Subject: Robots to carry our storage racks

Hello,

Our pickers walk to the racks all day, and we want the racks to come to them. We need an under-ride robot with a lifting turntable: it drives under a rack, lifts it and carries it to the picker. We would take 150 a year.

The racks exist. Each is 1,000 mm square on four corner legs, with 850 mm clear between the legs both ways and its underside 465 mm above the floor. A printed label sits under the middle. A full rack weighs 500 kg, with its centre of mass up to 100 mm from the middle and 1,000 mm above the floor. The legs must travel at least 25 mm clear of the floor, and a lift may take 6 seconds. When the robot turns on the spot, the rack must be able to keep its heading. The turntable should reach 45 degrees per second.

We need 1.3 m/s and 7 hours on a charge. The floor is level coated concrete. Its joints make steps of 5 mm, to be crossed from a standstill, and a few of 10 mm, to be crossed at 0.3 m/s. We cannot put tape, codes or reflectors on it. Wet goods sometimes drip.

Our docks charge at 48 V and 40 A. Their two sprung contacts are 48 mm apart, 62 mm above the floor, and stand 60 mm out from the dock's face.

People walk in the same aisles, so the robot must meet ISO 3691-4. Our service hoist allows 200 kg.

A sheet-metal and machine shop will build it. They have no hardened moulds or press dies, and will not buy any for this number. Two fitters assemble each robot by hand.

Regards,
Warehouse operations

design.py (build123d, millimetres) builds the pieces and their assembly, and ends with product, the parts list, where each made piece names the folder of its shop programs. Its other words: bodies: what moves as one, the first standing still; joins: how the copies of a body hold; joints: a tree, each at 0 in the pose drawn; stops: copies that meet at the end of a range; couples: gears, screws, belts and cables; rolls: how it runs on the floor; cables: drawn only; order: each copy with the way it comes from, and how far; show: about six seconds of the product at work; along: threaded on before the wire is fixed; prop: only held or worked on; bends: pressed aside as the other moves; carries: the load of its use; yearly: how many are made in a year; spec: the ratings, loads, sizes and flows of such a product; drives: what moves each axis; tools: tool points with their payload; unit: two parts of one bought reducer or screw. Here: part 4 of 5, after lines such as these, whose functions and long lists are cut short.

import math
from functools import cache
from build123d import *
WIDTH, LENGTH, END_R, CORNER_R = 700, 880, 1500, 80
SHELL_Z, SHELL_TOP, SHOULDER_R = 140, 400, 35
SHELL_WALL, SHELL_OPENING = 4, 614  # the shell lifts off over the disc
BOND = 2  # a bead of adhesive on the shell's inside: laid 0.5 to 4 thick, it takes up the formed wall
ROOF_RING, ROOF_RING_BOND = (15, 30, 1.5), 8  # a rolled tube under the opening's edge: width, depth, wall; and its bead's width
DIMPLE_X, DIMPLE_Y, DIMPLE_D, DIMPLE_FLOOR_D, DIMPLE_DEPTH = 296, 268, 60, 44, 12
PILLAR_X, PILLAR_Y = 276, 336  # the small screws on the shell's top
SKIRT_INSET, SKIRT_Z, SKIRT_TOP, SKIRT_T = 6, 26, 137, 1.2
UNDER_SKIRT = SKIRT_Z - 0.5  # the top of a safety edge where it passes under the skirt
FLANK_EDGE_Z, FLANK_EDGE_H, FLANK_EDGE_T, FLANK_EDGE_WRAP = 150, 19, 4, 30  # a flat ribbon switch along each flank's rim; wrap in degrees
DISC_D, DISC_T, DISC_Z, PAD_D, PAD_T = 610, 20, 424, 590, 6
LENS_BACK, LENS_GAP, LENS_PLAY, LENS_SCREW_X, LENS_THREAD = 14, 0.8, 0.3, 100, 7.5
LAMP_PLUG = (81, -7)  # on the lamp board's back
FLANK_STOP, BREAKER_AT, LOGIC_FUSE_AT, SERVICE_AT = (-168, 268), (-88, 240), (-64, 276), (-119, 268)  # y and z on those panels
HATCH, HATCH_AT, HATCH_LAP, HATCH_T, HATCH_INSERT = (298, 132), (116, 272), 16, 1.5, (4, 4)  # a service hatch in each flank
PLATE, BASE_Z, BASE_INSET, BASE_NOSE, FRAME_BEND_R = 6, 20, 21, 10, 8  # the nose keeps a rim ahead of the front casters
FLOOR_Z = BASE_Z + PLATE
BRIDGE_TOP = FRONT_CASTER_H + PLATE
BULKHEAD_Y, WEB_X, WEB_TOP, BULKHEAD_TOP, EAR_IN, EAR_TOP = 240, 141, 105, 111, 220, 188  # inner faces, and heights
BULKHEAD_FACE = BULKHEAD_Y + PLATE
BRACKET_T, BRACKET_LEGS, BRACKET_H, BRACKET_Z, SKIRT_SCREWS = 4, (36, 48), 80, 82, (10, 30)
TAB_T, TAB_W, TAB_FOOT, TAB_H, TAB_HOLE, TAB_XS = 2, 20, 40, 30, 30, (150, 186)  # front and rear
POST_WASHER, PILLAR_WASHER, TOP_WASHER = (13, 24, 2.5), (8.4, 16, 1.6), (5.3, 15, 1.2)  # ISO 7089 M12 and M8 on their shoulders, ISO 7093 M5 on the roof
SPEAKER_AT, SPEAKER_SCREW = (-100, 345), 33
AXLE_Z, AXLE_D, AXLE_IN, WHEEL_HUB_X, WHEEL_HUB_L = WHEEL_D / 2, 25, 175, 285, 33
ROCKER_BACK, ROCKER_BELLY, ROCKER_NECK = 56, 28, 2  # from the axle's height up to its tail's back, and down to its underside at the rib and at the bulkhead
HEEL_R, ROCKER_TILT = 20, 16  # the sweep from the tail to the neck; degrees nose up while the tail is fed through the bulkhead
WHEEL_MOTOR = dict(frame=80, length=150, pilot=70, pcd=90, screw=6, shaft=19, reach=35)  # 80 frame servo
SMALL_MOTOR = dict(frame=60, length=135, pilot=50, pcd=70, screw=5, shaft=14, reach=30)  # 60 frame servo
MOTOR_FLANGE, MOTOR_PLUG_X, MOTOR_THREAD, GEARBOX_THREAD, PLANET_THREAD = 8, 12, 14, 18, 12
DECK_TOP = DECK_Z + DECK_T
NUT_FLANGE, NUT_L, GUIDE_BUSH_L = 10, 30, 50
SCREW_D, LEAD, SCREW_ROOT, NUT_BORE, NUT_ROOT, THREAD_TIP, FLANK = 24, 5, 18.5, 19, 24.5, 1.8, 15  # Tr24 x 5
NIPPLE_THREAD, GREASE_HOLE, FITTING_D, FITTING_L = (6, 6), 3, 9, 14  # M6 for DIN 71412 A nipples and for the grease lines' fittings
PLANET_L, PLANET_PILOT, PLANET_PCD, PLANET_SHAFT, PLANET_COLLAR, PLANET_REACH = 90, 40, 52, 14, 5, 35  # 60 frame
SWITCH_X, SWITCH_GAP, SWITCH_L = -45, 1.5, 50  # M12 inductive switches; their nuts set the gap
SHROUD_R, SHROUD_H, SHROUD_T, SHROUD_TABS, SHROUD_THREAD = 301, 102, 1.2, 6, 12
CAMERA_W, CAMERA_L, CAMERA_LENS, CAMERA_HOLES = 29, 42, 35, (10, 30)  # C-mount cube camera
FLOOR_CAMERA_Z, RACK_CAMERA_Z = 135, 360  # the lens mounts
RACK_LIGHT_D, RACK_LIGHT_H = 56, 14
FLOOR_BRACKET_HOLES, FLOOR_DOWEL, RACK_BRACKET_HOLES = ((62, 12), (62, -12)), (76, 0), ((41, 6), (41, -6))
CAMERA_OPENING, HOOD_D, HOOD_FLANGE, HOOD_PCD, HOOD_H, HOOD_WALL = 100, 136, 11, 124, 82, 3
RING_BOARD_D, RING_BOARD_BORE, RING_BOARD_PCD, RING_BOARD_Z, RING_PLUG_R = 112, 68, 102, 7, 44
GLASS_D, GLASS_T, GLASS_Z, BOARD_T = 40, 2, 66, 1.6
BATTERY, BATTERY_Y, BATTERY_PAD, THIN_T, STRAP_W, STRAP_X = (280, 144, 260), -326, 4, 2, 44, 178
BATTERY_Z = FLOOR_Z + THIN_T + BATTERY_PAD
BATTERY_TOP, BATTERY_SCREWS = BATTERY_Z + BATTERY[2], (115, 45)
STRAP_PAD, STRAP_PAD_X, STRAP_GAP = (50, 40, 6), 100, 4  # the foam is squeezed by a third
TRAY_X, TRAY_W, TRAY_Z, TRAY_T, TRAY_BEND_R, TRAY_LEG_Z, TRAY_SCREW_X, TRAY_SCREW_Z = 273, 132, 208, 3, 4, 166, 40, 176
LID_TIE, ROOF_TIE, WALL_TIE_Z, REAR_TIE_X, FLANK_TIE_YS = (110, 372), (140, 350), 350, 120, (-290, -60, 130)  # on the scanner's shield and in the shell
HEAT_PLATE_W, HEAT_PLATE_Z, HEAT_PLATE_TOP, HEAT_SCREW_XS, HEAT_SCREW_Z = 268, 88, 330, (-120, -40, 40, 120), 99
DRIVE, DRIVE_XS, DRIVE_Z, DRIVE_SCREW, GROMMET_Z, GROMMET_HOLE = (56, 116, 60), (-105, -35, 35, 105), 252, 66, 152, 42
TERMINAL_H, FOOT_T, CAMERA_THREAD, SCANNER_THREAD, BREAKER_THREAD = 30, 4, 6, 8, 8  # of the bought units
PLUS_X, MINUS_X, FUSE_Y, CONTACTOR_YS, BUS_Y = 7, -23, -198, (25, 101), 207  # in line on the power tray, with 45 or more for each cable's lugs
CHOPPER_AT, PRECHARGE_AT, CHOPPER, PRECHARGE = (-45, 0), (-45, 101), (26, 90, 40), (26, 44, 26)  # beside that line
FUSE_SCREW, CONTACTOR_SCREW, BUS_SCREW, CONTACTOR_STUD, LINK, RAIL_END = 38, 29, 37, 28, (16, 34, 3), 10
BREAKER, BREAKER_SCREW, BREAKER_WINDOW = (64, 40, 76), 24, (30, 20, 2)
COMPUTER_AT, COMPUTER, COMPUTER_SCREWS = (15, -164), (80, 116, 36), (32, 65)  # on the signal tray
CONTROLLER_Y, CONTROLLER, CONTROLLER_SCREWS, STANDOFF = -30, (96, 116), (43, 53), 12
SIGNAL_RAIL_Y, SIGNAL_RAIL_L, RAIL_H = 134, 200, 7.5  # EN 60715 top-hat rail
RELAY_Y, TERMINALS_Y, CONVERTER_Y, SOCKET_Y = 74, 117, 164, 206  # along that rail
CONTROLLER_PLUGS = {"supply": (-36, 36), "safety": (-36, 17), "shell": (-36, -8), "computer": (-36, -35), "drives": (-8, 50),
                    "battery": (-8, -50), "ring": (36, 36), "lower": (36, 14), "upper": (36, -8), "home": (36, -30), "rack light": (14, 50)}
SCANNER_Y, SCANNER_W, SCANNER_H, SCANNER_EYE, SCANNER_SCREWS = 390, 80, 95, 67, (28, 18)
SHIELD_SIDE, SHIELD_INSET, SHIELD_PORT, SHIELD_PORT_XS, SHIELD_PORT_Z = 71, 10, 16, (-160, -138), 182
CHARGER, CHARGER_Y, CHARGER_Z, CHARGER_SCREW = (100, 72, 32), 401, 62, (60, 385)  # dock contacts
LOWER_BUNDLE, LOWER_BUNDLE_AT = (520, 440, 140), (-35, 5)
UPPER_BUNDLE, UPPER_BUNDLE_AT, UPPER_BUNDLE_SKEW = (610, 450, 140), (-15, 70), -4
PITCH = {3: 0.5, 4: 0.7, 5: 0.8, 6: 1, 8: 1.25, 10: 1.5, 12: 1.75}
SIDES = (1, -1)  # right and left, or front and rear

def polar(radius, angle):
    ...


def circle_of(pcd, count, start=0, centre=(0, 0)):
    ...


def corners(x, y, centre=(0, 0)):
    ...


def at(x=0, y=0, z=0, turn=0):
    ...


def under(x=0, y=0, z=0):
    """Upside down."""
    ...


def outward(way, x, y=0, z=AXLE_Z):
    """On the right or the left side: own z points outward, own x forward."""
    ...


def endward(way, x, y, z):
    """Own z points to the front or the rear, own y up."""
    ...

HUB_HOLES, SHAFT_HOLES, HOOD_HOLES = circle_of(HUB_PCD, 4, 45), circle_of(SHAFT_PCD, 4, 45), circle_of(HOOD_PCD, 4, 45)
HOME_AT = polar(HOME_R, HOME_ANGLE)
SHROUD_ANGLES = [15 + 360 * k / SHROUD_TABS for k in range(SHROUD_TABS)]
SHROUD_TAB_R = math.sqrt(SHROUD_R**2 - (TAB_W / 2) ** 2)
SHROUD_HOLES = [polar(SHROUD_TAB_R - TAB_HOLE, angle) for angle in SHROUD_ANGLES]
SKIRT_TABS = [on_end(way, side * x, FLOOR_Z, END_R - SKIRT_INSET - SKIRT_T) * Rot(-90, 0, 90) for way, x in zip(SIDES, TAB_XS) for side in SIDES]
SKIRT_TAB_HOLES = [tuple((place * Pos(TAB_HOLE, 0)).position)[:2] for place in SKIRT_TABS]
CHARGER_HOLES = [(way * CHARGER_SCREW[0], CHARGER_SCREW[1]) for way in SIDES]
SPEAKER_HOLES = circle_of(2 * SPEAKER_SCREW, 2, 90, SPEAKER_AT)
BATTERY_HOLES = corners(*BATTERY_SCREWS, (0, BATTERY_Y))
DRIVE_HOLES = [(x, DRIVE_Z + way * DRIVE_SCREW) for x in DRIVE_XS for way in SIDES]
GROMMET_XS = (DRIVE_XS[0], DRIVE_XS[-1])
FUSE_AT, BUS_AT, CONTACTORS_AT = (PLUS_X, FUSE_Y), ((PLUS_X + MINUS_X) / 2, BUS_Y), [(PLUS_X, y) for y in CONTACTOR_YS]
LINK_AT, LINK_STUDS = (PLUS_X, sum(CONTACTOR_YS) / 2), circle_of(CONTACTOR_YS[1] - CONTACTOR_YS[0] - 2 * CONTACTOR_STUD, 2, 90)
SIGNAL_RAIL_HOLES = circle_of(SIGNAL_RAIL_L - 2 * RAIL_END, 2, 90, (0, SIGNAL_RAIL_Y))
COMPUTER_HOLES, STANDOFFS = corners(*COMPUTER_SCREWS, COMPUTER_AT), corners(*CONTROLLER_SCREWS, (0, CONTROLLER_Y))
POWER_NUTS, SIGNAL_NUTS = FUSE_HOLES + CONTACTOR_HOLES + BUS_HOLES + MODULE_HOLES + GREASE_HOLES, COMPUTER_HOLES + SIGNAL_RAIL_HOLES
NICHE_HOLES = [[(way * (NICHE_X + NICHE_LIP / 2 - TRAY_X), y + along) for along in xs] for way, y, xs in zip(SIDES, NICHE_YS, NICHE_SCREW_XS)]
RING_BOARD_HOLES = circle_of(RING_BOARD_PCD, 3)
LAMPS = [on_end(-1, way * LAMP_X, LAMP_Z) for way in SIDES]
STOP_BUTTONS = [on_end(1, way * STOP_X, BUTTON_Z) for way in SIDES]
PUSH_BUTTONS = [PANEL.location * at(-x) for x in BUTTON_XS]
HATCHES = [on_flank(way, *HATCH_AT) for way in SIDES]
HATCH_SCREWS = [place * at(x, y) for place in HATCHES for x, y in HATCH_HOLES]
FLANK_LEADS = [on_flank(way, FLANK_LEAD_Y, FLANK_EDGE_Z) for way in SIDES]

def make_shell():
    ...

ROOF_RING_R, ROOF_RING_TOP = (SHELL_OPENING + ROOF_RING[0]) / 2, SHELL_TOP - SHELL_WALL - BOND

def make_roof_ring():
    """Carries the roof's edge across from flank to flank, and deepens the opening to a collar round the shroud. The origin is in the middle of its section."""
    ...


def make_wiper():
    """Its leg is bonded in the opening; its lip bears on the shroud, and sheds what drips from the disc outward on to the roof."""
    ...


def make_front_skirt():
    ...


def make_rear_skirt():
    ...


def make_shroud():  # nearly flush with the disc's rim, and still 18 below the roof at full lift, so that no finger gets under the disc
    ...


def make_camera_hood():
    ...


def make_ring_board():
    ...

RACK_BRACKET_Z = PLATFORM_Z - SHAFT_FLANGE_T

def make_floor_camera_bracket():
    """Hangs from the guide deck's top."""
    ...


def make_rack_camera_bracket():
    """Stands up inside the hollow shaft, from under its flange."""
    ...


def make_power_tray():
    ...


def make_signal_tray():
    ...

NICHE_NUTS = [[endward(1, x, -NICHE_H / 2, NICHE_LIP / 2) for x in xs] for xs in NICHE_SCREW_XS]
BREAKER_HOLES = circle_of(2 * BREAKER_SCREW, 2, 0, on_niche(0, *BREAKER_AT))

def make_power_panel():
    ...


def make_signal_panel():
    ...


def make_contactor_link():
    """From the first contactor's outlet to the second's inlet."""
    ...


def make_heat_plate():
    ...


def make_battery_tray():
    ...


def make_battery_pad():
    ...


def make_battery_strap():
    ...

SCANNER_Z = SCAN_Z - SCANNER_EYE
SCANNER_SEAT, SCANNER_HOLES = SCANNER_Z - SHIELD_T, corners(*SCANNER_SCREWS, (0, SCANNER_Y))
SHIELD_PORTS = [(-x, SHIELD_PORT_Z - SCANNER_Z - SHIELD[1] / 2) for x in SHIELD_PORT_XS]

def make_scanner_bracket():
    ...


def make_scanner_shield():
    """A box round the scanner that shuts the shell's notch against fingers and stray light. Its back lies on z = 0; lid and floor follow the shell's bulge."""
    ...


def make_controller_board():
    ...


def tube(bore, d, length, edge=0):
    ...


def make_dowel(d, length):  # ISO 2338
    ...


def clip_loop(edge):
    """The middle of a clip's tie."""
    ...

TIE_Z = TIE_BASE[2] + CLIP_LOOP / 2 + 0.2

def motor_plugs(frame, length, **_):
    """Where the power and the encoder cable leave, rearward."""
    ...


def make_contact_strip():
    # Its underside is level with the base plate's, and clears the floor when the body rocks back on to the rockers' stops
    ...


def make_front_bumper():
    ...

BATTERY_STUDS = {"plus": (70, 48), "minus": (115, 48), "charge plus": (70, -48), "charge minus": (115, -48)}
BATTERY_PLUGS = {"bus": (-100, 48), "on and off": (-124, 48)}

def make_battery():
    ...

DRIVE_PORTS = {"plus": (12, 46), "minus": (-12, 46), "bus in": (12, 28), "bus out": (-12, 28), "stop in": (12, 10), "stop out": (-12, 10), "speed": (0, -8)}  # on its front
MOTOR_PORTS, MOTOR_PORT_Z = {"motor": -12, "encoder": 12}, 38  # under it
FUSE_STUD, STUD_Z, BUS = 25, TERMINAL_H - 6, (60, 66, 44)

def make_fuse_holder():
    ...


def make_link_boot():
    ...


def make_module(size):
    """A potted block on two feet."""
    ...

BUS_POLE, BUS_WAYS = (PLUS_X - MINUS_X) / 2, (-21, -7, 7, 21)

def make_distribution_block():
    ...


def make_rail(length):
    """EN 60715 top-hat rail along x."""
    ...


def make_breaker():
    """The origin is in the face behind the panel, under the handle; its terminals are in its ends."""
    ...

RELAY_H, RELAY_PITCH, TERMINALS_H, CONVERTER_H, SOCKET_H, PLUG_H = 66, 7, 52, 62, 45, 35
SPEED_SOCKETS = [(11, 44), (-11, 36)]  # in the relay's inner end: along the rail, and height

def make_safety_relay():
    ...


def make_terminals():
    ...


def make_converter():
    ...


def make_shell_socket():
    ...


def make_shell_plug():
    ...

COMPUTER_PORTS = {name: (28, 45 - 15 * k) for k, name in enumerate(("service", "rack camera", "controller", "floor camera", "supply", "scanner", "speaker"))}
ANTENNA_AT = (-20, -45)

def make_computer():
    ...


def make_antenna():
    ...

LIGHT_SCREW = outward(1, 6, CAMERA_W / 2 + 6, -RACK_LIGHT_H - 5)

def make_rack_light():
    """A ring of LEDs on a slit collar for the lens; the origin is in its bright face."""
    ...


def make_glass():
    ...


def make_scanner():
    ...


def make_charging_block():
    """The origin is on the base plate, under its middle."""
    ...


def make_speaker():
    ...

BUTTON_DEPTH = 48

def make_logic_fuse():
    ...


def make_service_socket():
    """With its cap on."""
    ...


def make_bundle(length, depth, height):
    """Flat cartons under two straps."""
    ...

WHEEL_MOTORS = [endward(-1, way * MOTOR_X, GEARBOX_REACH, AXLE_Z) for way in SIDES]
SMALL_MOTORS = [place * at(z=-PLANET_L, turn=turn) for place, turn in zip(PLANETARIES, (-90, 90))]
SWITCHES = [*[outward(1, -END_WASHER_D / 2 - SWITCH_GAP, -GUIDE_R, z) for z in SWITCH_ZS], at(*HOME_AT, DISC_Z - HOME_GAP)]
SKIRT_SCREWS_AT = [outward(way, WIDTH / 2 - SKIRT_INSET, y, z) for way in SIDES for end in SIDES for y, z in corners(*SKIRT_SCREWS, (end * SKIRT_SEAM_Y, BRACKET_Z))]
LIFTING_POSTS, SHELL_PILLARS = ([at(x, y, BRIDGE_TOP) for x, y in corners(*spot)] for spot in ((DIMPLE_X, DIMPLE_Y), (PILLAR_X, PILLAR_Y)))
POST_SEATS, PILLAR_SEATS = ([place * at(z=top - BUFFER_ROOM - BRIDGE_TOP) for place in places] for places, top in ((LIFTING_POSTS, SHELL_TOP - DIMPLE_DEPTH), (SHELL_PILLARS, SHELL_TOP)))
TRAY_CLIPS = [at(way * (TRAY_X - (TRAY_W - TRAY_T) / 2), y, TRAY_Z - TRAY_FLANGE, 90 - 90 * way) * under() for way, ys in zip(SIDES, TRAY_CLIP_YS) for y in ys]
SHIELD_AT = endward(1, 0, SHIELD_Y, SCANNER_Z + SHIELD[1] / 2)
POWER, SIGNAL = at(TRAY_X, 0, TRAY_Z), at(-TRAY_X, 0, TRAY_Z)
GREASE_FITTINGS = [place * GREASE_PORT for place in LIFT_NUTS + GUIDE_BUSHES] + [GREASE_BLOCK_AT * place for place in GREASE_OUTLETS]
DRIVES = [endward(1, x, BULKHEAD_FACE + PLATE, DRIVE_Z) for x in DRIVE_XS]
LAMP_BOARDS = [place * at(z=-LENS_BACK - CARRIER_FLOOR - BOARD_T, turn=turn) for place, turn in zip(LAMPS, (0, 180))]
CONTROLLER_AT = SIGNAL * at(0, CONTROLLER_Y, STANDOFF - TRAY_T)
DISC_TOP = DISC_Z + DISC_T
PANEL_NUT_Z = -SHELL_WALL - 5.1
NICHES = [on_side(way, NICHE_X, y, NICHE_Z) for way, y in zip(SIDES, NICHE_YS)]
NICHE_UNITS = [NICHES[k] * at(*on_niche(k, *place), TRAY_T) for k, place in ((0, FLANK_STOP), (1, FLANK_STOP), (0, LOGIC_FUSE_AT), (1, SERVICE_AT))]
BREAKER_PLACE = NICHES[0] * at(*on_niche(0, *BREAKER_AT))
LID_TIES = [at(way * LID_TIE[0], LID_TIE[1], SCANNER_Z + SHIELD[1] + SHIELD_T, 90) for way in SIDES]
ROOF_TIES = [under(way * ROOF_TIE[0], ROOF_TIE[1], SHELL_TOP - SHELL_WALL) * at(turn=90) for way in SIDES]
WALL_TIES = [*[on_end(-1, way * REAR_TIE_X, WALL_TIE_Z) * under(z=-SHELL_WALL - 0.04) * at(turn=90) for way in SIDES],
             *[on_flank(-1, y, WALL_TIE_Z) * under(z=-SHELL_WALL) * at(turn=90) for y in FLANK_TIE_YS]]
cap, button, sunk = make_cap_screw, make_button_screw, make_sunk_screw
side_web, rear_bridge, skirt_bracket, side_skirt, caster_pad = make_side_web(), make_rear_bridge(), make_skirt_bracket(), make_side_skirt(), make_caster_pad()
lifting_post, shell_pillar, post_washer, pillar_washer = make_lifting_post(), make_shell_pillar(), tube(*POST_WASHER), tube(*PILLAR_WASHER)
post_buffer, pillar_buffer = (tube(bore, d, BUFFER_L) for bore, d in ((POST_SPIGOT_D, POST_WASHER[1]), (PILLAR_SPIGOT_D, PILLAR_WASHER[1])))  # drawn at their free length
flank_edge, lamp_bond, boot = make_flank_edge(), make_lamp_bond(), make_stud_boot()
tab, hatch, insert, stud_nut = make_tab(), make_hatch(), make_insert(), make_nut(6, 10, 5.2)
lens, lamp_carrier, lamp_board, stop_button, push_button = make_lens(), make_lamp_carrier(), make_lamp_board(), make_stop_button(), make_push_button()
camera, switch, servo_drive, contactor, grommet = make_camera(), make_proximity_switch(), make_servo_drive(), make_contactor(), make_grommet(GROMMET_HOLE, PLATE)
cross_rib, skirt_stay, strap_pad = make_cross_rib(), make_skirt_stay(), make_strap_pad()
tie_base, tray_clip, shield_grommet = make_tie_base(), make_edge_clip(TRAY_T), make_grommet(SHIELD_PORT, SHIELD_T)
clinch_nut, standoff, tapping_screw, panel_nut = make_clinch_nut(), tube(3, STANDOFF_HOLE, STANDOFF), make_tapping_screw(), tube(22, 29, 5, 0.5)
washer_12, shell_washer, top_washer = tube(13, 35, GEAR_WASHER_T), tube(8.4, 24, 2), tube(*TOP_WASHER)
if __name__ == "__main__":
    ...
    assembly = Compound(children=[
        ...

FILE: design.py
        at(z=DISC_Z - SHROUD_H) * make_shroud(),  # Shroud-1
        *[under(x, y, DISC_Z - TAB_T) * button(5, 12) for x, y in SHROUD_HOLES],  # Shroud screw

        at(z=FLOOR_Z) * make_camera_hood(),  # Camera hood-1
        *[at(x, y, FLOOR_Z + HOOD_FLANGE) * cap(4, 16) for x, y in HOOD_HOLES],  # Hood screw
        at(z=FLOOR_Z + GLASS_Z) * make_glass(),  # Hood glass-1
        under(z=FLOOR_Z + RING_BOARD_Z) * make_ring_board(),  # Ring board-1
        *[under(x, y, FLOOR_Z + RING_BOARD_Z - BOARD_T) * tapping_screw for x, y in RING_BOARD_HOLES],  # Ring board screw
        *[place * camera for place in (under(z=FLOOR_CAMERA_Z), at(z=RACK_CAMERA_Z))],  # Camera
        at(z=DECK_TOP) * make_floor_camera_bracket(),  # Floor camera bracket-1
        at(*FLOOR_DOWEL, DECK_TOP + TRAY_T - 12) * make_dowel(4, 12),  # Camera dowel-1
        *[at(x, y, DECK_TOP + TRAY_T) * cap(5, 12) for x, y in FLOOR_BRACKET_HOLES],  # Floor bracket screw
        *[outward(1, CAMERA_W / 2 + TRAY_T, 0, FLOOR_CAMERA_Z + z) * button(3, 8) for z in CAMERA_HOLES],  # Floor camera screw
        at(z=RACK_BRACKET_Z) * make_rack_camera_bracket(),  # Rack camera bracket-1
        *[under(x, y, RACK_BRACKET_Z - THIN_T) * button(4, 8) for x, y in RACK_BRACKET_HOLES],  # Rack bracket screw
        *[outward(1, CAMERA_W / 2 + THIN_T, 0, RACK_CAMERA_Z - z) * button(3, 6) for z in CAMERA_HOLES],  # Rack camera screw
        at(z=RACK_CAMERA_Z + CAMERA_LENS) * make_rack_light(),  # Rack light-1
        at(z=RACK_CAMERA_Z + CAMERA_LENS) * LIGHT_SCREW * button(3, 12),  # Light screw-1

        at(0, BATTERY_Y, FLOOR_Z) * make_battery_tray(),  # Battery tray-1
        *[at(x, y, FLOOR_Z + THIN_T) * button(5, 8) for x, y in BATTERY_HOLES],  # Battery tray screw
        at(0, BATTERY_Y, FLOOR_Z + THIN_T) * make_battery_pad(),  # Battery pad-1
        at(0, BATTERY_Y, BATTERY_Z) * make_battery(),  # Battery-1
        at(0, BATTERY_Y, BRIDGE_TOP) * make_battery_strap(),  # Battery strap-1
        *[at(way * STRAP_PAD_X, BATTERY_Y, BATTERY_TOP + STRAP_GAP - STRAP_PAD[2]) * strap_pad for way in SIDES],  # Strap pad
        *[at(way * STRAP_X, BATTERY_Y, BRIDGE_TOP + BRACKET_T) * cap(6, 10) for way in SIDES],  # Strap screw
        endward(1, 0, BULKHEAD_FACE, 0) * make_heat_plate(),  # Heat plate-1
        *[endward(1, x, BULKHEAD_FACE + PLATE, HEAT_SCREW_Z) * cap(6, 12) for x in HEAT_SCREW_XS],  # Heat plate screw
        *[endward(1, x, BULKHEAD_FACE, GROMMET_Z) * grommet for x in GROMMET_XS],  # Grommet
        *[place * servo_drive for place in DRIVES],  # Servo drive
        *[endward(1, x, BULKHEAD_FACE + PLATE + FOOT_T, z) * cap(4, 10) for x, z in DRIVE_HOLES],  # Drive screw
        POWER * make_power_tray(),  # Power tray-1
        SIGNAL * make_signal_tray(),  # Signal tray-1
        *[endward(way, side * TRAY_X + x * TRAY_SCREW_X, way * (BULKHEAD_FACE + TRAY_T), TRAY_SCREW_Z) * cap(6, 10) for way in SIDES for side in SIDES for x in SIDES],  # Tray screw
        *[tray * under(x, y, -TRAY_T) * clinch_nut for tray, spots in ((POWER, POWER_NUTS), (SIGNAL, SIGNAL_NUTS)) for x, y in spots],  # Clinch nut
        *[tray * at(x, y, FOOT_T) * cap(4, 10) for tray, spots in ((POWER, POWER_NUTS), (SIGNAL, COMPUTER_HOLES)) for x, y in spots],  # Unit screw
        *[SIGNAL * at(x, y, 1) * button(4, 8) for x, y in SIGNAL_RAIL_HOLES],  # Rail screw
        POWER * at(*FUSE_AT) * make_fuse_holder(),  # Main fuse-1
        NICHES[0] * make_power_panel(),  # Power panel-1
        NICHES[1] * make_signal_panel(),  # Signal panel-1
        *[place * seat * clinch_nut for place, seats in zip(NICHES, NICHE_NUTS) for seat in seats],  # Panel clinch nut
        *[tray * under(x, y, -TRAY_T) * button(4, 8) for tray, spots in zip((POWER, SIGNAL), NICHE_HOLES) for x, y in spots],  # Panel screw
        BREAKER_PLACE * make_breaker(),  # Breaker-1
        *[NICHES[0] * at(x, y, TRAY_T) * button(4, 8) for x, y in BREAKER_HOLES],  # Breaker screw
        NICHE_UNITS[2] * make_logic_fuse(),  # Logic fuse-1
        NICHE_UNITS[3] * make_service_socket(),  # Service socket-1
        *[POWER * at(x, y) * contactor for x, y in CONTACTORS_AT],  # Contactor
        POWER * at(*LINK_AT, STUD_Z) * make_contactor_link(),  # Contactor link-1
        *[POWER * at(x, y + way * CONTACTOR_STUD, STUD_Z + LINK[2] * (way == inner)) * stud_nut for (x, y), inner in zip(CONTACTORS_AT, SIDES) for way in SIDES],  # Stud nut
        *[POWER * at(x, y - way * CONTACTOR_STUD, STUD_Z, 90 + 90 * way) * boot for (x, y), way in zip(CONTACTORS_AT, SIDES)],  # Stud boot
        POWER * at(*LINK_AT, STUD_Z) * make_link_boot(),  # Link boot-1
        POWER * at(*CHOPPER_AT) * make_module(CHOPPER),  # Brake chopper-1
        POWER * at(*PRECHARGE_AT) * make_module(PRECHARGE),  # Precharge module-1
        POWER * at(*BUS_AT) * make_distribution_block(),  # Distribution block-1
        SIGNAL * at(*COMPUTER_AT) * make_computer(),  # Computer-1
        SIGNAL * at(*COMPUTER_AT) * at(*ANTENNA_AT, COMPUTER[2]) * make_antenna(),  # Antenna-1
        *[SIGNAL * at(x, y, -TRAY_T) * standoff for x, y in STANDOFFS],  # Standoff
        CONTROLLER_AT * make_controller_board(),  # Controller board-1
        *[CONTROLLER_AT * at(x, y, BOARD_T) * button(3, 8) for x, y in corners(*CONTROLLER_SCREWS)],  # Board screw
        SIGNAL * at(0, SIGNAL_RAIL_Y, turn=90) * make_rail(SIGNAL_RAIL_L),  # Signal rail-1
        SIGNAL * at(0, RELAY_Y, turn=90) * make_safety_relay(),  # Safety relay-1
        SIGNAL * at(0, TERMINALS_Y, turn=90) * make_terminals(),  # Terminals-1
        SIGNAL * at(0, CONVERTER_Y, turn=90) * make_converter(),  # Converter-1
        SIGNAL * at(0, SOCKET_Y, turn=90) * make_shell_socket(),  # Shell socket-1
        SIGNAL * at(0, SOCKET_Y, SOCKET_H, 90) * make_shell_plug(),  # Shell plug-1
        at() * make_scanner_bracket(),  # Scanner bracket-1
        SHIELD_AT * make_scanner_shield(),  # Scanner shield-1
        *[SHIELD_AT * at(x, y) * shield_grommet for x, y in SHIELD_PORTS],  # Shield grommet
        at(0, SCANNER_Y, SCANNER_Z) * make_scanner(),  # Scanner-1
        *[under(x, y, SCANNER_SEAT - BRACKET_T) * cap(5, 12) for x, y in SCANNER_HOLES],  # Scanner screw
        at(0, CHARGER_Y, FLOOR_Z) * make_charging_block(),  # Charging block-1
        *[at(x, y, FLOOR_Z + 6) * cap(6, 12) for x, y in CHARGER_HOLES],  # Charger screw
        at(*SPEAKER_AT, FLOOR_Z) * make_speaker(),  # Speaker-1

        *[at(x, y, FLOOR_Z + FOOT_T) * cap(4, 10) for x, y in SPEAKER_HOLES],  # Speaker screw
        *[place * tie_base for place in LID_TIES + ROOF_TIES + WALL_TIES],  # Tie base
        *[place * tray_clip for place in TRAY_CLIPS],  # Tray clip

        at(turn=180) * make_contact_strip(),  # Contact strip-1
        at() * make_front_bumper(),  # Front bumper-1
        at(z=SKIRT_Z) * make_front_skirt(),  # Front skirt-1
        at(z=SKIRT_Z, turn=180) * make_rear_skirt(),  # Rear skirt-1
        *[at(way * (WIDTH / 2 - SKIRT_INSET), 0, SKIRT_Z, 90 + 90 * way) * side_skirt for way in SIDES],  # Side skirt
        *[place * tab for place in SKIRT_TABS],  # Tab
        *[at(*polar(SHROUD_TAB_R, angle), DISC_Z, angle + 180) * under() * tab for angle in SHROUD_ANGLES],  # Shroud tab
        *[at(x, y, FLOOR_Z + TAB_T) * button(5, 8) for x, y in SKIRT_TAB_HOLES],  # Tab screw
        *[place * button(4, 6) for place in SKIRT_SCREWS_AT],  # Skirt screw
        *[place * lifting_post for place in LIFTING_POSTS],  # Lifting post
        *[place * under(z=-PLATE) * cap(8, 20) for place in LIFTING_POSTS],  # Lifting post screw
        *[place * shell_pillar for place in SHELL_PILLARS],  # Shell pillar
        *[place * under(z=-PLATE) * cap(5, 16) for place in SHELL_PILLARS],  # Shell pillar screw
        *[place * at(z=-POST_WASHER[2]) * post_washer for place in POST_SEATS],  # Post washer
        *[place * post_buffer for place in POST_SEATS],  # Post buffer
        *[place * at(z=-PILLAR_WASHER[2]) * pillar_washer for place in PILLAR_SEATS],  # Pillar washer
        *[place * pillar_buffer for place in PILLAR_SEATS],  # Pillar buffer
        at() * make_shell(),  # Shell-1
        at(z=ROOF_RING_TOP) * tube(SHELL_OPENING, SHELL_OPENING + 2 * ROOF_RING_BOND, BOND),  # Roof ring bond-1
        at(z=ROOF_RING_TOP - ROOF_RING[1] / 2) * make_roof_ring(),  # Roof ring-1
        at(z=SHELL_TOP) * make_wiper(),  # Wiper-1
        *[Location((0, 0, FLANK_EDGE_Z), (0, 90 - 90 * way, 0)) * flank_edge for way in SIDES],  # Flank edge
        *[at(x, y, SHELL_TOP - DIMPLE_DEPTH) * shell_washer for x, y in corners(DIMPLE_X, DIMPLE_Y)],  # Dimple washer
        *[at(x, y, SHELL_TOP - DIMPLE_DEPTH + 2) * button(8, 20) for x, y in corners(DIMPLE_X, DIMPLE_Y)],  # Dimple screw
        *[at(x, y, SHELL_TOP) * top_washer for x, y in corners(PILLAR_X, PILLAR_Y)],  # Shell washer
        *[at(x, y, SHELL_TOP + TOP_WASHER[2]) * button(5, 12) for x, y in corners(PILLAR_X, PILLAR_Y)],  # Shell screw
        *[place * insert for place in HATCH_SCREWS],  # Hatch insert
        *[place * hatch for place in HATCHES],  # Hatch
        *[place * at(z=HATCH_T) * button(3, 6) for place in HATCH_SCREWS],  # Hatch screw
        *[place * lamp_bond for place in LAMPS],  # Lamp bond
        *[place * lamp_carrier for place in LAMPS],  # Lamp carrier
        *[place * lens for place in LAMPS],  # Lens
        *[place * lamp_board for place in LAMP_BOARDS],  # Lamp board
        *[place * under(way * LENS_SCREW_X) * button(3, 12) for place in LAMP_BOARDS for way in SIDES],  # Lens screw
        *[place * stop_button for place in STOP_BUTTONS + NICHE_UNITS[:2]],  # Stop button
        *[place * push_button for place in PUSH_BUTTONS],  # Push button
        *[place * panel_nut for place in [p * at(z=PANEL_NUT_Z) for p in STOP_BUTTONS + PUSH_BUTTONS] + [p * at(z=-TRAY_T - 5) for p in NICHE_UNITS]],  # Panel nut

        at(*LOWER_BUNDLE_AT, DISC_TOP + PAD_T) * make_bundle(*LOWER_BUNDLE),  # Lower bundle-1
        at(*UPPER_BUNDLE_AT, DISC_TOP + PAD_T + LOWER_BUNDLE[2], UPPER_BUNDLE_SKEW) * make_bundle(*UPPER_BUNDLE),  # Upper bundle-1
    ])


# ================================================================ Harness
def spot(place, x=0, y=0, z=0):
    return tuple((place * at(x, y, z)).position)


def cable(d, colour, *runs, stuff="rubber"):
    """Each run is a body and the corners of the cable's way on it, rounded to 3.5 diameters. Between two runs the cable hangs free."""
    through = []
    for body, *points in runs:
        points = [Vector(p) for p in points]
        ways = [(b - a).normalized() for a, b in zip(points, points[1:])]
        stations = [(points[0], ways[0])]
        for corner, before, after in zip(points[1:], ways, ways[1:]):
            lead = 3.5 * d * math.tan(math.radians(before.get_angle(after)) / 2)
            stations += [(corner - before * lead, before), (corner + after * lead, after)]
        through += [[body, tuple(p), tuple(way)] for p, way in stations + [(points[-1], ways[-1])]]
    return {"d": d, "finish": f"{colour} {stuff}", "through": through}


def fixed(d, colour, *points):
    return cable(d, colour, ("chassis", *points))


def over(start, z, *more):
    """Up from the first point to that height, along the corners between, and down to the last point."""
    *between, end = more
    return [start, *[(p[0], p[1], z) for p in (start, *between, end)], end]


def beside(point, **moved):
    return tuple(moved.get(axis, value) for axis, value in zip("xyz", point))


def power_terminal(x, y):
    return spot(POWER, x, y, TERMINAL_H)


def rail_port(y, across, along, z):
    return spot(SIGNAL, across, y + along, z)


def plugged(k, name, reach=20):
    """The last corner before a plug in a drive's front, and the plug."""
    return [spot(DRIVES[k], *DRIVE_PORTS[name], DRIVE[2] + 6 + out) for out in (reach, 0)]


def motor_port(k, name):
    return spot(DRIVES[k], MOTOR_PORTS[name], -DRIVE[1] / 2 - 6, MOTOR_PORT_Z)


def motor_ports(place, size):
    return [spot(place, *plug) for plug in motor_plugs(**size)]


def nudged(point, x=0, y=0, z=0):
    return point[0] + x, point[1] + y, point[2] + z


def crossing(k, z):
    """The k-th of five cables that cross from the left tray to the right one, tied to the scanner's shield."""
    y, up = [*corners(3.5, 3.5), (0, 0)][k]
    right = [nudged(spot(LID_TIES[0], z=TIE_Z), 75, y, up), (LANE_X + 3 * k, BULKHEAD_Y + 60, z)]
    return [(-x, y, z) for x, y, z in right[::-1]] + right


def from_relay(port, z, *more):
    """Up from a port of the safety relay, and on."""
    return [port, beside(port, z=z), *more]


def grease_line(fitting, way, *between):
    """A nylon tube from the block's way with that number, over the contactors and along the guide deck to a nut or a bush."""
    start, end = spot(GREASE_FITTINGS[6 + way], z=FITTING_L), GREASE_FITTINGS[fitting]
    return cable(4, "white", ("chassis", start, beside(start, z=GREASE_Z), *between, spot(end, z=FITTING_L + 16), spot(end, z=FITTING_L)), stuff="plastic")


def over_bridge(side, x, ahead, port):
    """From over a front caster's bridge down its inner side, and from that far ahead of a drive's port up into it."""
    y = port[1] + ahead
    return [(side * x, y + 10, OVER_BRIDGE), beside(port, y=y, z=OVER_BRIDGE - BRIDGE_SLOPE * abs(side * x - port[0])), *[beside(port, y=y, z=port[2] - 20)] * (ahead > 0), port]


def wheel_cables(way, rocker, motor, k):
    """From a wheel's motor to the k-th drive. The encoder's cable leaves the rocker in a free half turn, which opens and shuts as that swings."""
    power, encoder = motor_ports(motor, WHEEL_MOTOR)
    x, y, z = ENCODER_BOW
    return [cable(11, "orange", (rocker, power, nudged(power, y=4)), ("chassis", (way * 178, 248, OVER_BRIDGE), *over_bridge(way, 178, 0, motor_port(k, "motor")))),
            cable(5, "green", (rocker, encoder, beside(encoder, y=y), (way * x, y, encoder[2])),
                  ("chassis", (way * x, y, z), (way * (x + 26), y, z), *over_bridge(way, 152, 14, motor_port(k, "encoder"))))]


def to_scanner(k, y):
    """From a port in the shield, behind the scanner's view, down to its side."""
    return [(SHIELD_PORT_XS[k], y, SHIELD_PORT_Z), *[(-SCANNER_W / 2 - out, y, SCANNER_Z + 27) for out in (20, 0)]]


def through_clips(x, z):
    """Forward along the left tray, in both its clips."""
    return [nudged(TRAY_TIES[-1], x, -35, z), nudged(LOOP_TIE, x, 12, z)]


LANE_X = 216  # the cables that run along the trays keep to their inner edges
OVER_BRIDGE, BRIDGE_SLOPE, GREASE_Z, ON_DECK = BRIDGE_TOP + 22, 0.46, 281.5, DECK_TOP + NUT_FLANGE / 2
ENCODER_BOW, TURN_LOOP_Y, TURN_LOOP_Z = (164, 228, 226), 150, 62  # the top of a wheel encoder's free bow; where the turn motor's free loops start
STUD = {name: (x, BATTERY_Y + y, BATTERY_TOP + 12) for name, (x, y) in BATTERY_STUDS.items()}
FUSE_IN, FUSE_OUT = (power_terminal(PLUS_X, FUSE_Y + way * FUSE_STUD) for way in (-1, 1))
PLUS_IN, MINUS_IN, PLUS_OUT, MINUS_OUT = (power_terminal(x, BREAKER_AT[0] + way * BREAKER[0] / 2) for way in (-1, 1) for x in (PLUS_X, MINUS_X))
K1_IN, _, K2_IN, K2_OUT = (power_terminal(x, y + way * CONTACTOR_STUD) for x, y in CONTACTORS_AT for way in (-1, 1))
BUS_PLUS, BUS_MINUS = (power_terminal(x, BUS_Y - BUS[1] / 2) for x in (PLUS_X, MINUS_X))
PLUG = {name: spot(CONTROLLER_AT, x, y, BOARD_T) for name, (x, y) in CONTROLLER_PLUGS.items()}
PORT = {name: spot(SIGNAL * at(*COMPUTER_AT), x, y, COMPUTER[2] + 6) for name, (x, y) in COMPUTER_PORTS.items()}
RELAY = {name: rail_port(RELAY_Y, way * 35, (k - 2.5) * RELAY_PITCH, RELAY_H - 2)
         for way, names in ((-1, ("controller", "left stop", "rear edge", "front edge", "shell", "supply")), (1, ("K1", "K2", "right stop", "drives", "scanner"))) for k, name in enumerate(names)}
FEED_OUTER, FEED_INNER = ([rail_port(TERMINALS_Y, way * 22, along, TERMINALS_H - 2) for along in (-12, 0, 12)] for way in (-1, 1))
SHELL_PLUG = [rail_port(SOCKET_Y, across, 0, SOCKET_H + PLUG_H) for across in range(-24, 25, 6)]
TURN_DRIVE, WHEEL_DRIVES, LIFT_DRIVE = 0, (2, 1), 3
PACK_PLUG = {name: (x, BATTERY_Y + y + 8, BATTERY_TOP + 7) for name, (x, y) in BATTERY_PLUGS.items()}
RIGHT_STOP, LEFT_STOP, LOGIC_OUT, SERVICE = (spot(place, z=-BUTTON_DEPTH) for place in NICHE_UNITS)
TRAY_TIES = [spot(place, *clip_loop(TRAY_T)) for place in TRAY_CLIPS]
CHARGE_TIE, LOOP_TIE = TRAY_TIES[0], TRAY_TIES[-2]
LIFT_PLUGS, TURN_PLUGS = (motor_ports(place, SMALL_MOTOR) for place in SMALL_MOTORS)
WALL_LOOPS, ROOF_LOOPS = ([spot(place, z=TIE_Z) for place in places] for places in (WALL_TIES, ROOF_TIES))

# Rails
#   48 V: LiFePO4 pack, 40 Ah, 100 A peak > 100 A fuse > breaker and main switch > contactors K1 and K2 in series > distribution block, all 16 mm2;
#         then 4 mm2 pairs, each behind a 30 A fuse, to the four drives. A wheel drive draws 19 A, and is limited to 45 A for seconds; lift and disc draw 11 A at most, and not while it speeds up.
#         K1 closes first, and K2 once the precharge module across it has filled the drives' capacitors. The brake chopper on the block holds the bus under 58 V when the pack is full or cut off.
#         The dock charges it with 40 A over 10 mm2; the pack switches its contacts on only when docked. No pole is tied to the frame, which sheds static through the wheel motors' earth cores and the antistatic tyres.
#   24 V: converter, 5 A, fed from the breaker's two outlets through a 6 A fuse so that it stays on in a stop > terminals > computer 1 A, controller, lamps and both lights 0.5 A,
#         safety relay with both coils and the scanner 0.8 A, and through the relay the drives' logic and four brakes 2 A. The service socket can feed the terminals, to free the brakes of a dead robot.
#   5 V and 3.3 V: made on the controller board, 0.2 A. The computer's USB ports feed the cameras.
# Loads and inputs
#   each motor and its brake: its servo drive, by the orange cable (wheels 4 x 2.5 mm2 and a pair, lift and disc 4 x 1.5 mm2 and a pair); its encoder: the same drive, by the green one
#   both wheels' SIL 2 sin/cos encoders: also the safety relay's speed monitor, each by a second green cable from the passive loop-through on its drive
#   the drives: one CAN line to the controller, and one yellow line to the safety relay, with their logic's 24 V, the quick-stop input, both channels of safe torque off, and the brakes' switched 24 V
#   four stop buttons, contact strip, front bumper and both flank edges: an input pair each of the safety relay. It opens the drives' quick-stop line itself, without the controller, and watches
#       both wheels slow down; at rest, or as soon as one is 0.05 s behind the ramp, it takes away torque and brake supply and drops K1 and K2, whose mirror contacts it checks before the reset
#       button can start it again. Strip, bumper and edges take torque and brake supply at once
#   scanner: a pair of its own, which stops the drives the same way but leaves K1 and K2 closed, and resets itself when the field is clear.
#       The controller only asks for a field (travel, turn, dock), by two lines of switched 24 V; the relay switches to it while the measured speeds allow, and trips above 1.4 m/s in travel, 0.2 m/s in the dock's field,
#       0.1 m/s backward and 15 degrees/s on the spot. At that rate a flank closes on a leg at 87 mm/s, and stops within 8: edge and plastic rim stand 10 beyond the steel skirt
#   reset and release buttons: the safety relay; power button and lamps: the controller, through the shell's plug
#   the power button's second contact: the pack's on and off input
#   lift and home switches, light ring, rack light, battery's BMS: the controller; cameras, scanner's data, speaker, service socket's network: the computer
# The platform's cables hang in free loops in place of a drag chain
# Between plugs, clips and tie bases the cables are tied to each other and to the posts; those ties are left out
CABLES = [
    fixed(8, "red", STUD["plus"], beside(STUD["plus"], y=FUSE_IN[1]), beside(STUD["plus"], x=150, y=FUSE_IN[1]), beside(FUSE_IN, x=210), FUSE_IN),
    fixed(8, "black", STUD["minus"], beside(STUD["minus"], x=MINUS_IN[0]), beside(MINUS_IN, y=FUSE_Y), MINUS_IN),
    fixed(8, "red", FUSE_OUT, PLUS_IN), fixed(8, "red", PLUS_OUT, K1_IN), fixed(8, "red", K2_OUT, BUS_PLUS), fixed(8, "black", MINUS_OUT, BUS_MINUS),
    *[fixed(4.5, colour, start := spot(POWER, BUS_AT[0] + pole * BUS_POLE, BUS_Y + BUS_WAYS[k], BUS[2] - 3), beside(start, z=(z := 304 - 8 * k)),
            (x := 250 + 3 * pole, BULKHEAD_Y + 50, z), (x, (corner := plugged(k, name, 62 - 10 * k + 3 * pole))[0][1], z), *corner)
      for k in range(4) for pole, colour, name in ((1, "red", "plus"), (-1, "black", "minus"))],
    fixed(6, "black", *over(spot(POWER, *CHOPPER_AT, CHOPPER[2]), 274, spot(POWER, BUS_AT[0], BUS_Y, BUS[2]))),
    *[fixed(3, "red", start := spot(POWER, PRECHARGE_AT[0], PRECHARGE_AT[1] + way * 16, PRECHARGE[2]), nudged(start, z=22), nudged(stud, -22, z=2), nudged(stud, -3, z=2))
      for way, stud in ((-1, K2_IN), (1, K2_OUT))],
    *[fixed(7, colour, (CHARGER[0] / 2, y, CHARGER_Z), (x, y, CHARGER_Z), (x, y - 54, CHARGER_Z), (x, y - 54, z := CHARGE_TIE[2] + way * 3.5), (CHARGE_TIE[0], y - 54, z),
            *over((CHARGE_TIE[0], rise, z), top, beside(STUD[name], z=BATTERY_TOP + 18)))
      for colour, name, way, x, y, rise, top in (("red", "charge plus", 1, 112, 378, -350, 344), ("black", "charge minus", -1, 124, 394, -374, 336))],

    # 24 V
    fixed(3, "red", start := nudged(PLUS_OUT, z=6), corner := nudged(start, y=20), beside(end := nudged(LOGIC_OUT, 15, 9.5), y=corner[1]), end),
    *[fixed(3, colour, *lead, (LANE_X + 3 * k, 0, 294), *crossing(k, 294)[::-1], beside(end := rail_port(CONVERTER_Y, 35, along, CONVERTER_H), z=294), end)
      for colour, k, along, lead in (("red", 3, -5, [LOGIC_OUT, beside(LOGIC_OUT, x=LANE_X + 9)]), ("black", 4, 5, [nudged(MINUS_OUT, 0, y, 6) for y in (0, 14)]))],
    fixed(4.5, "black", *over(rail_port(CONVERTER_Y, -35, 0, CONVERTER_H), 288, FEED_OUTER[2])),
    fixed(4, "black", *over(FEED_OUTER[1], 288, RELAY["supply"])),
    fixed(4, "black", *over(FEED_OUTER[0], 293, PLUG["supply"])),
    fixed(4.5, "black", *over(FEED_INNER[0], 300, PORT["supply"])),
    fixed(4, "black", SERVICE, corner := nudged(SERVICE, 15), beside(corner, y=-60, z=295), beside(FEED_INNER[1], z=295), FEED_INNER[1]),

    # the stop circuit
    *[fixed(4, "yellow", *from_relay(RELAY[name], z := 289 + 5 * k, *crossing(k, z), beside(end := spot(POWER, *CONTACTORS_AT[k], 64), z=z), end)) for k, name in enumerate(("K1", "K2"))],
    fixed(4, "yellow", *from_relay(RELAY["right stop"], 299, *crossing(2, 299), (LANE_X + 6, -100, 299), beside(RIGHT_STOP, x=LANE_X + 6), RIGHT_STOP)),
    fixed(4, "yellow", LEFT_STOP, *over(nudged(LEFT_STOP, 16), 304, RELAY["left stop"])),
    *[fixed(4, "yellow", *over((-334, way * 280, UNDER_SKIRT), 309, (-300, way * 235), (-300, way * 60 + 100), RELAY[name])) for way, name in ((1, "front edge"), (-1, "rear edge"))],
    fixed(5, "yellow", *from_relay(RELAY["drives"], 304, (-LANE_X - 12, BULKHEAD_Y + 50, 304), beside((corner := plugged(0, "stop in"))[0], x=-LANE_X), *corner)),
    *[fixed(5, "yellow", *plugged(k, "stop out")[::-1], *plugged(k + 1, "stop in")) for k in range(3)],
    *[fixed(5, "green", *(corner := plugged(k, "speed", reach))[::-1], beside(corner[0], x=x), beside(end := rail_port(RELAY_Y, 44, along, z), x=x), end)
      for k, (along, z), reach, x in zip(WHEEL_DRIVES, SPEED_SOCKETS, (26, 20), (-206, -200))],
    fixed(5, "yellow", *over(RELAY["scanner"], 309, (-LANE_X - 16, 320), (SHIELD_PORT_XS[0], 320, SHIELD_PORT_Z)), *to_scanner(0, 402)),
    fixed(4.5, "yellow", *over(rail_port(SOCKET_Y, -38, -4, 28), 298, RELAY["shell"])),
    fixed(4, "grey", *over(RELAY["controller"], 288, PLUG["safety"])),

    # signals
    fixed(5, "violet", PLUG["drives"], beside(PLUG["drives"], z=305), (-LANE_X - 6, RELAY_Y, 305), (-LANE_X - 6, BULKHEAD_Y + 50, 305), beside((corner := plugged(0, "bus in"))[0], x=-LANE_X), *corner),
    *[fixed(5, "violet", *plugged(k, "bus out")[::-1], *plugged(k + 1, "bus in")) for k in range(3)],
    fixed(5, "violet", start := PACK_PLUG["bus"], beside(start, y=-228), beside(start, x=-240, y=-228), beside(PLUG["battery"], z=start[2]), PLUG["battery"]),
    fixed(4, "grey", start := PACK_PLUG["on and off"], beside(start, y=-238), (-LANE_X, -238, 306), beside(end := rail_port(SOCKET_Y, 38, 0, 28), x=-LANE_X, y=SOCKET_Y - 50, z=306), beside(end, z=306), end),
    fixed(4, "grey", *over(PORT["controller"], 284, PLUG["computer"])),
    fixed(4, "blue", SERVICE, beside(SERVICE, x=PORT["service"][0]), PORT["service"]),
    fixed(6, "grey", *over(PLUG["shell"], 304, rail_port(SOCKET_Y, -40, 5, 28))),
    fixed(5, "blue", *over(PORT["scanner"], 309, (-LANE_X - 6, 326), (SHIELD_PORT_XS[1], 326, SHIELD_PORT_Z)), *to_scanner(1, 385)),
    fixed(4, "grey", (*SPEAKER_AT, FLOOR_Z + 34), (*SPEAKER_AT, 90), (-116, 324, 110), (-116, 324, 180), *over((-146, 310, 205), 309, (-LANE_X + 4, BULKHEAD_Y + 40), (-LANE_X + 4, -150), PORT["speaker"])),
    fixed(4.5, "black", (0, 0, FLOOR_CAMERA_Z + CAMERA_L), (0, 0, 215), *over((-200, 0, 215), 290, PORT["floor camera"])),
    fixed(4.5, "grey", (-RING_PLUG_R, 0, FLOOR_Z + RING_BOARD_Z), (-RING_PLUG_R, 0, 190), *over((-197, 30, 190), 270, PLUG["ring"])),
    *[fixed(4, "grey", start := spot(switch, z=-SWITCH_L), beside(start, x=-130), *(way := through_clips(x, 0))[:1], *over(beside(way[1], y=PLUG[name][1]), 270, PLUG[name]))
      for switch, name, x in zip(SWITCHES, ("lower", "upper"), (-4.5, 4.5))],
    cable(4, "grey", ("platform", spot(SWITCHES[2], z=-SWITCH_L), (*HOME_AT, 140)),
          ("chassis", beside(corner := nudged(LOOP_TIE, 0, -28, -4.5), z=140), corner, *over(beside(corner, y=PLUG["home"][1]), 278, PLUG["home"]))),
    *[cable(4, colour, ("platform", start, beside(start, z=292), (-178, y, 292), (-178, y, 174)),
            ("chassis", beside(corner := nudged(LOOP_TIE, 0, 60 + y, z), z=174), corner, *over(beside(corner, y=rise), 284, end)))
      for colour, start, y, z, rise, end in (("black", (0, 0, RACK_CAMERA_Z - CAMERA_L), -24, 4.5, PORT["rack camera"][1], PORT["rack camera"]),
                                             ("grey", (-20.5, 0, RACK_CAMERA_Z + CAMERA_LENS - RACK_LIGHT_H), -16, 0, -144, PLUG["rack light"]))],

    # motors: power with brake, and encoder
    *[lead for way, side, place, k in zip(SIDES, ("right", "left"), WHEEL_MOTORS, WHEEL_DRIVES) for lead in wheel_cables(way, f"{side} rocker", place, k)],
    *[cable(d, colour, ("platform", start, beside(start, z=z), *[(*corner, z) for corner in corners_on]),
            ("chassis", beside(end := motor_port(LIFT_DRIVE, name), y=205, z=GROMMET_Z), beside(end, z=GROMMET_Z), end))
      for (d, colour, name, z, corners_on), start in zip(((10, "orange", "motor", 100, ((66, -78), (66, -55))), (5, "green", "encoder", 96, ((45, -55),))), LIFT_PLUGS)],
    *[cable(d, colour, ("platform", start, nudged(start, z=-10), (x, start[1], TURN_LOOP_Z), (x, TURN_LOOP_Y, TURN_LOOP_Z)),
            ("chassis", nudged(beside(end := motor_port(TURN_DRIVE, name), y=TURN_LOOP_Y, z=GROMMET_Z), -8), beside(end, z=GROMMET_Z), end))
      for (d, colour, name, x), start in zip(((10, "orange", "motor", -30), (5, "green", "encoder", -56)), TURN_PLUGS)],

    # grease lines: rear bush, right nut, left nut, left bush, right bush, front nut
    grease_line(5, 0, (205, 40, GREASE_Z), (190, -20, ON_DECK), (140, -135, ON_DECK)),
    grease_line(2, 1, (205, 47, GREASE_Z), (178, 0, ON_DECK), (140, -105, ON_DECK), (100, -128, ON_DECK)),
    grease_line(1, 2, (205, 54, GREASE_Z), (170, 42, ON_DECK), (-100, 50, ON_DECK)),
    grease_line(4, 3, (205, 64, GREASE_Z), (170, 50, ON_DECK), (-70, 57, ON_DECK)),
    grease_line(3, 4, (235, 82, GREASE_Z)),
    grease_line(0, 5, (245, 90, GREASE_Z), (218, 138, GREASE_Z), (150, 134, ON_DECK)),

    # in the shell
    *[fixed(4, "grey", spot(place, *LAMP_PLUG), corner := spot(place, *LAMP_PLUG, -28), beside(corner, z=(z := WALL_TIE_Z + 5 * k - 2.5)),
            *([nudged(beside(loop, z=z), x) for loop, x in zip(WALL_LOOPS, (30, -30))] if k == 0 else []), (-300, -383, z),
            *[nudged(beside(loop, z=z), y=y) for loop, y in zip(WALL_LOOPS[2::2], (-40, 40))], beside(SHELL_PLUG[2 + k], z=z), SHELL_PLUG[2 + k])
      for k, place in enumerate(LAMP_BOARDS)],
    *[fixed(3, "yellow", spot(place), corner := spot(place, z=-15), beside(corner, z=WALL_TIE_Z),
            *([(300, -383, WALL_TIE_Z), *[nudged(loop, x, 4) for loop, x in zip(WALL_LOOPS, (30, -30))], (-297, -379, WALL_TIE_Z), nudged(WALL_LOOPS[2], 4, -40)] if k == 0 else []),
            nudged(WALL_LOOPS[-1], 4 - 8 * k, 40), beside(SHELL_PLUG[1 - k], z=WALL_TIE_Z), SHELL_PLUG[1 - k])
      for k, place in enumerate(FLANK_LEADS)],
    *[fixed(4, colour, spot(place, z=-BUTTON_DEPTH), corner := spot(place, z=-BUTTON_DEPTH - 20), beside(corner, z=(z := ROOF_LOOPS[0][2] + up)),
            *[(loop[0] + x, loop[1] + y, z) for loop, x in zip(ROOF_LOOPS, (25, -25)) if loop[0] < corner[0]], (-245, 310, z), beside(SHELL_PLUG[4 + k], x=-250, y=SOCKET_Y + 40, z=z),
            beside(SHELL_PLUG[4 + k], z=330), SHELL_PLUG[4 + k])
      for k, (place, colour, (y, up)) in enumerate(zip(STOP_BUTTONS + PUSH_BUTTONS, 2 * ["yellow"] + 3 * ["grey"], [(0, 0), *corners(3, 3)]))],
]


# ================================================================ Names, lists and steps
def copies(name, count=1, set_number=0):
    """The names of that many copies; the left side's, or the second unit's, are set 1."""
    return [f"{name}-{set_number * count + k + 1}" for k in range(count)]


def sets(set_number, *items):
    """Each item is a name, or a name and how many of it a set has."""
    return [copy for item in items for copy in (copies(item, 1, set_number) if isinstance(item, str) else copies(*item, set_number))]


def made(name, material, finish, **more):
    return {name: {"folder": name.lower().replace(" ", "_"), "material": material, "finish": finish, **more}}


def standard(size, *names):
    return {name: {"bought": size} for name in names}


def unit(sold_as, *parts):
    """A bought unit; each part is its name, finish, material, grams, and its threads if it has any."""
    return {name: {"bought": sold_as, "finish": finish, "material": material, "grams": grams, **({"threads": more[0]} if more else {})} for name, finish, material, grams, *more in parts}


def threads(d, depth, places, male=False, pitch=None):
    """Threads that run down from each place."""
    return [{"male": male, "d": d, "pitch": pitch or PITCH[d], "from": tuple(p.position), "to": tuple((p * at(z=-depth)).position)} for p in places]


def motor_threads(place, pcd, screw, **_):
    return threads(screw, MOTOR_THREAD, [place * at(x, y) for x, y in circle_of(pcd, 4, 45)])


ABOVE, BELOW, FRONT, REAR, RIGHT, LEFT = (0, 0, 1), (0, 0, -1), (0, 1, 0), (0, -1, 0), (1, 0, 0), (-1, 0, 0)


def put(names, way=None, travel=450, **more):
    return {"put": [names] if isinstance(names, str) else names, **({"from": way, "travel": travel} if way else {}), **more}


def group(name, *steps):
    return {"group": name, "steps": list(steps)}


def normal(place, way=1):
    return tuple(place.z_axis.direction * way)


def drive_unit_steps(k):
    """One bogie: the rocker's tail goes back and down through the rear bulkhead, and pivot block, gearmotor, hub and wheel follow."""
    out, inward, side = (SIDES[k], 0, 0), (-SIDES[k], 0, 0), SIDE_NAMES[k]
    one = lambda *items: sets(k, *items)
    bearing = lambda n: [f"Wheel bearing {ring}-{2 * k + n}" for ring in ("outer", "inner")]
    slot, (ahead, up) = (0, -BULKHEAD_Y - PLATE / 2, AXLE_Z + (ROCKER_BACK - ROCKER_NECK) / 2), polar(160, ROCKER_TILT)
    return [
        group(f"{side} bogie", put(one("Rocker")), put(one("Caster pad"), BELOW, 60), put(one("Pivot pin"), out, 40), put(one("Pivot washer"), inward, 40), put(one("Pivot screw"), inward, 50)),
        group(f"{side} pivot", put(one("Pivot block")), put(f"Pivot bush-{2 * k + 1}", RIGHT, 40), put(f"Pivot bush-{2 * k + 2}", LEFT, 40)),
        group(f"{side} gearmotor", put(one("Wheel reducer", "Wheel reducer output", "Wheel reducer input")),
              put(one("Wheel motor", "Wheel motor shaft"), FRONT, 120), put(one(("Wheel motor screw", 4)), FRONT, 180)),
        group(f"{side} hub", put(one("Hub housing")), put(bearing(2), inward, 60), put(one("Bearing spacer"), inward, 50), put(bearing(1), inward, 40),
              put(one("Wheel axle"), out, 140), put(one("Axle circlip"), inward, 90), put(one("Reducer key", "Wheel key"), FRONT, 80)),
        put(f"@{side} bogie", turn={"at": slot, "axis": RIGHT, "angle": ROCKER_TILT}, path=[(0, ahead, up), (0, ahead, 350)]), put(f"@{side} pivot", out, 120),
        put(one(("Block dowel", 2)), ABOVE, 180), put(one(("Block screw", 4)), ABOVE, 180),
        put(f"@{side} gearmotor", path=[(-4 * SIDES[k], 0, 0), (-4 * SIDES[k], 0, 300)]), put(f"@{side} hub", out, 200), put(one(("Hub screw", 4)), out, 140),
        put(one("Wheel core", "Tyre"), out, 120), put([f"End washer-{k + 1}", f"End washer-{k + 3}"], out, 60), put([f"End screw-{k + 1}", f"End screw-{k + 3}"], out, 60)]


def niche_steps(k, *units):
    """A flank's panel with its stop button and these other units, each held by a ring nut."""
    out, inward = (SIDES[k], 0, 0), (-SIDES[k], 0, 0)
    return [put(("Power panel-1", "Signal panel-1")[k]), put(copies("Panel clinch nut", 2, k), ABOVE, 40),
            put([f"Stop button-{k + 3}", *units], out, 80), put([f"Panel nut-{k + 6}", f"Panel nut-{k + 8}"], inward, 60)]


def gearmotor_steps(k):
    name = ("Lift", "Turn")[k]
    return group(f"{name} gearmotor", put(sets(0, f"{name} reducer", f"{name} reducer output", f"{name} reducer input")),
                 put(sets(k, "Platform motor", "Platform motor shaft"), BELOW, 60), put(copies("Platform motor screw", 4, k), BELOW, 170))


def pinion_steps(k):
    return [put(("Lift pinion-1", "Turn pinion-1")[k], ABOVE, 90), put(copies("Pinion washer", 1, k), ABOVE, 70), put(copies("Pinion screw", 1, k), ABOVE, 70)]


STEEL, ALUMINIUM, SHEET_ALUMINIUM, TURNING_STEEL = "mild steel S235", "aluminium 6061-T6", "aluminium 5052-H32", "free-cutting steel 11SMnPb30"
STRONG_STEEL, SHAFT_STEEL, GEAR_STEEL, BRONZE = "structural steel S355", "steel C45", "alloy steel 42CrMo4", "phosphor bronze"
FRAME_PAINT, ZINC, BLACK_STEEL, GREY = "#2b2d30 paint", "zinc steel", "blackened steel", "#9a9ea1 paint"

PLANET_THREADS = threads(5, PLANET_THREAD, [at(x, y) for x, y in circle_of(PLANET_PCD, 4, 45)]) + motor_threads(under(z=-PLANET_L), **SMALL_MOTOR)
BUTTON_THREAD = threads(22, 16, [at()], True, 1)
BULKHEADS, BRIDGES = sets(0, "Bulkhead", "Rear bulkhead"), sets(0, "Caster bridge", "Mirrored bridge", ("Rear bridge", 2))
FRAME = BULKHEADS + BRIDGES + sets(0, ("Side web", 2), "Pivot rib", ("Cross rib", 2), ("Skirt stay", 4))
SHELL_TIES = copies("Tie base", len(LID_TIES + ROOF_TIES + WALL_TIES))[len(LID_TIES):]
RAIL_UNITS = sets(0, "Safety relay", "Terminals", "Converter", "Shell socket")
CASTER_PARTS = [sets(k, *[f"{name} {part}" for part in ("plate", "fork", "wheels")]) for name in ("Front caster", "Caster") for k in range(2)]
BUTTONS = sets(0, ("Stop button", 2), ("Push button", 3))
SIDE_NAMES, PAYLOAD_KG = ("right", "left"), 500
SCREW_TURN = 360 / LEAD  # degrees for each millimetre of lift
WHEEL_SPEED, LIFT_SPEED, DISC_SPEED = 830, 11.5, 45  # 1.3 m/s; 3,000 rpm through 21.6:1; 900 rpm through 120:1

product = {
    "name": "Under-ride warehouse robot with lifting turntable",
    "yearly": 150,
    "pieces": {
        **made("Shell", "ABS", "#e8ab00 paint"), **made("Lens", "acrylic", "#e8200c plastic"), **made("Lamp carrier", "ABS", "black plastic"),
        **made("Front skirt", "steel DC01", GREY), **made("Rear skirt", "steel DC01", GREY), **made("Tab", "steel DC01", GREY),
        **made("Shroud tab", "steel DC01", "#151517 paint", folder="tab"),
        **made("Side skirt", "steel DC01", GREY), **made("Hatch", SHEET_ALUMINIUM, "#e8ab00 paint"),
        **made("Lifting post", TURNING_STEEL, ZINC), **made("Shell pillar", ALUMINIUM, "aluminium"),
        **made("Roof ring", "aluminium 6063-T6", "aluminium"), **made("Clip spacer", STEEL, "steel"),
        **made("Base plate", STEEL, FRAME_PAINT), **made("Bulkhead", STEEL, FRAME_PAINT), **made("Side web", STEEL, FRAME_PAINT),
        **made("Caster bridge", STEEL, FRAME_PAINT), **made("Mirrored bridge", STEEL, FRAME_PAINT), **made("Skirt bracket", STEEL, FRAME_PAINT),
        **made("Rear bulkhead", STEEL, FRAME_PAINT), **made("Rear bridge", STEEL, FRAME_PAINT),
        **made("Pivot rib", STEEL, FRAME_PAINT), **made("Cross rib", STEEL, FRAME_PAINT), **made("Skirt stay", STEEL, FRAME_PAINT),
        **made("Rocker", STRONG_STEEL, ZINC), **made("Hub housing", SHAFT_STEEL, BLACK_STEEL), **made("Wheel axle", GEAR_STEEL, "steel"),
        **made("Bearing spacer", STEEL, "steel"), **made("End washer", TURNING_STEEL, ZINC), **made("Pivot pin", GEAR_STEEL, "steel"),
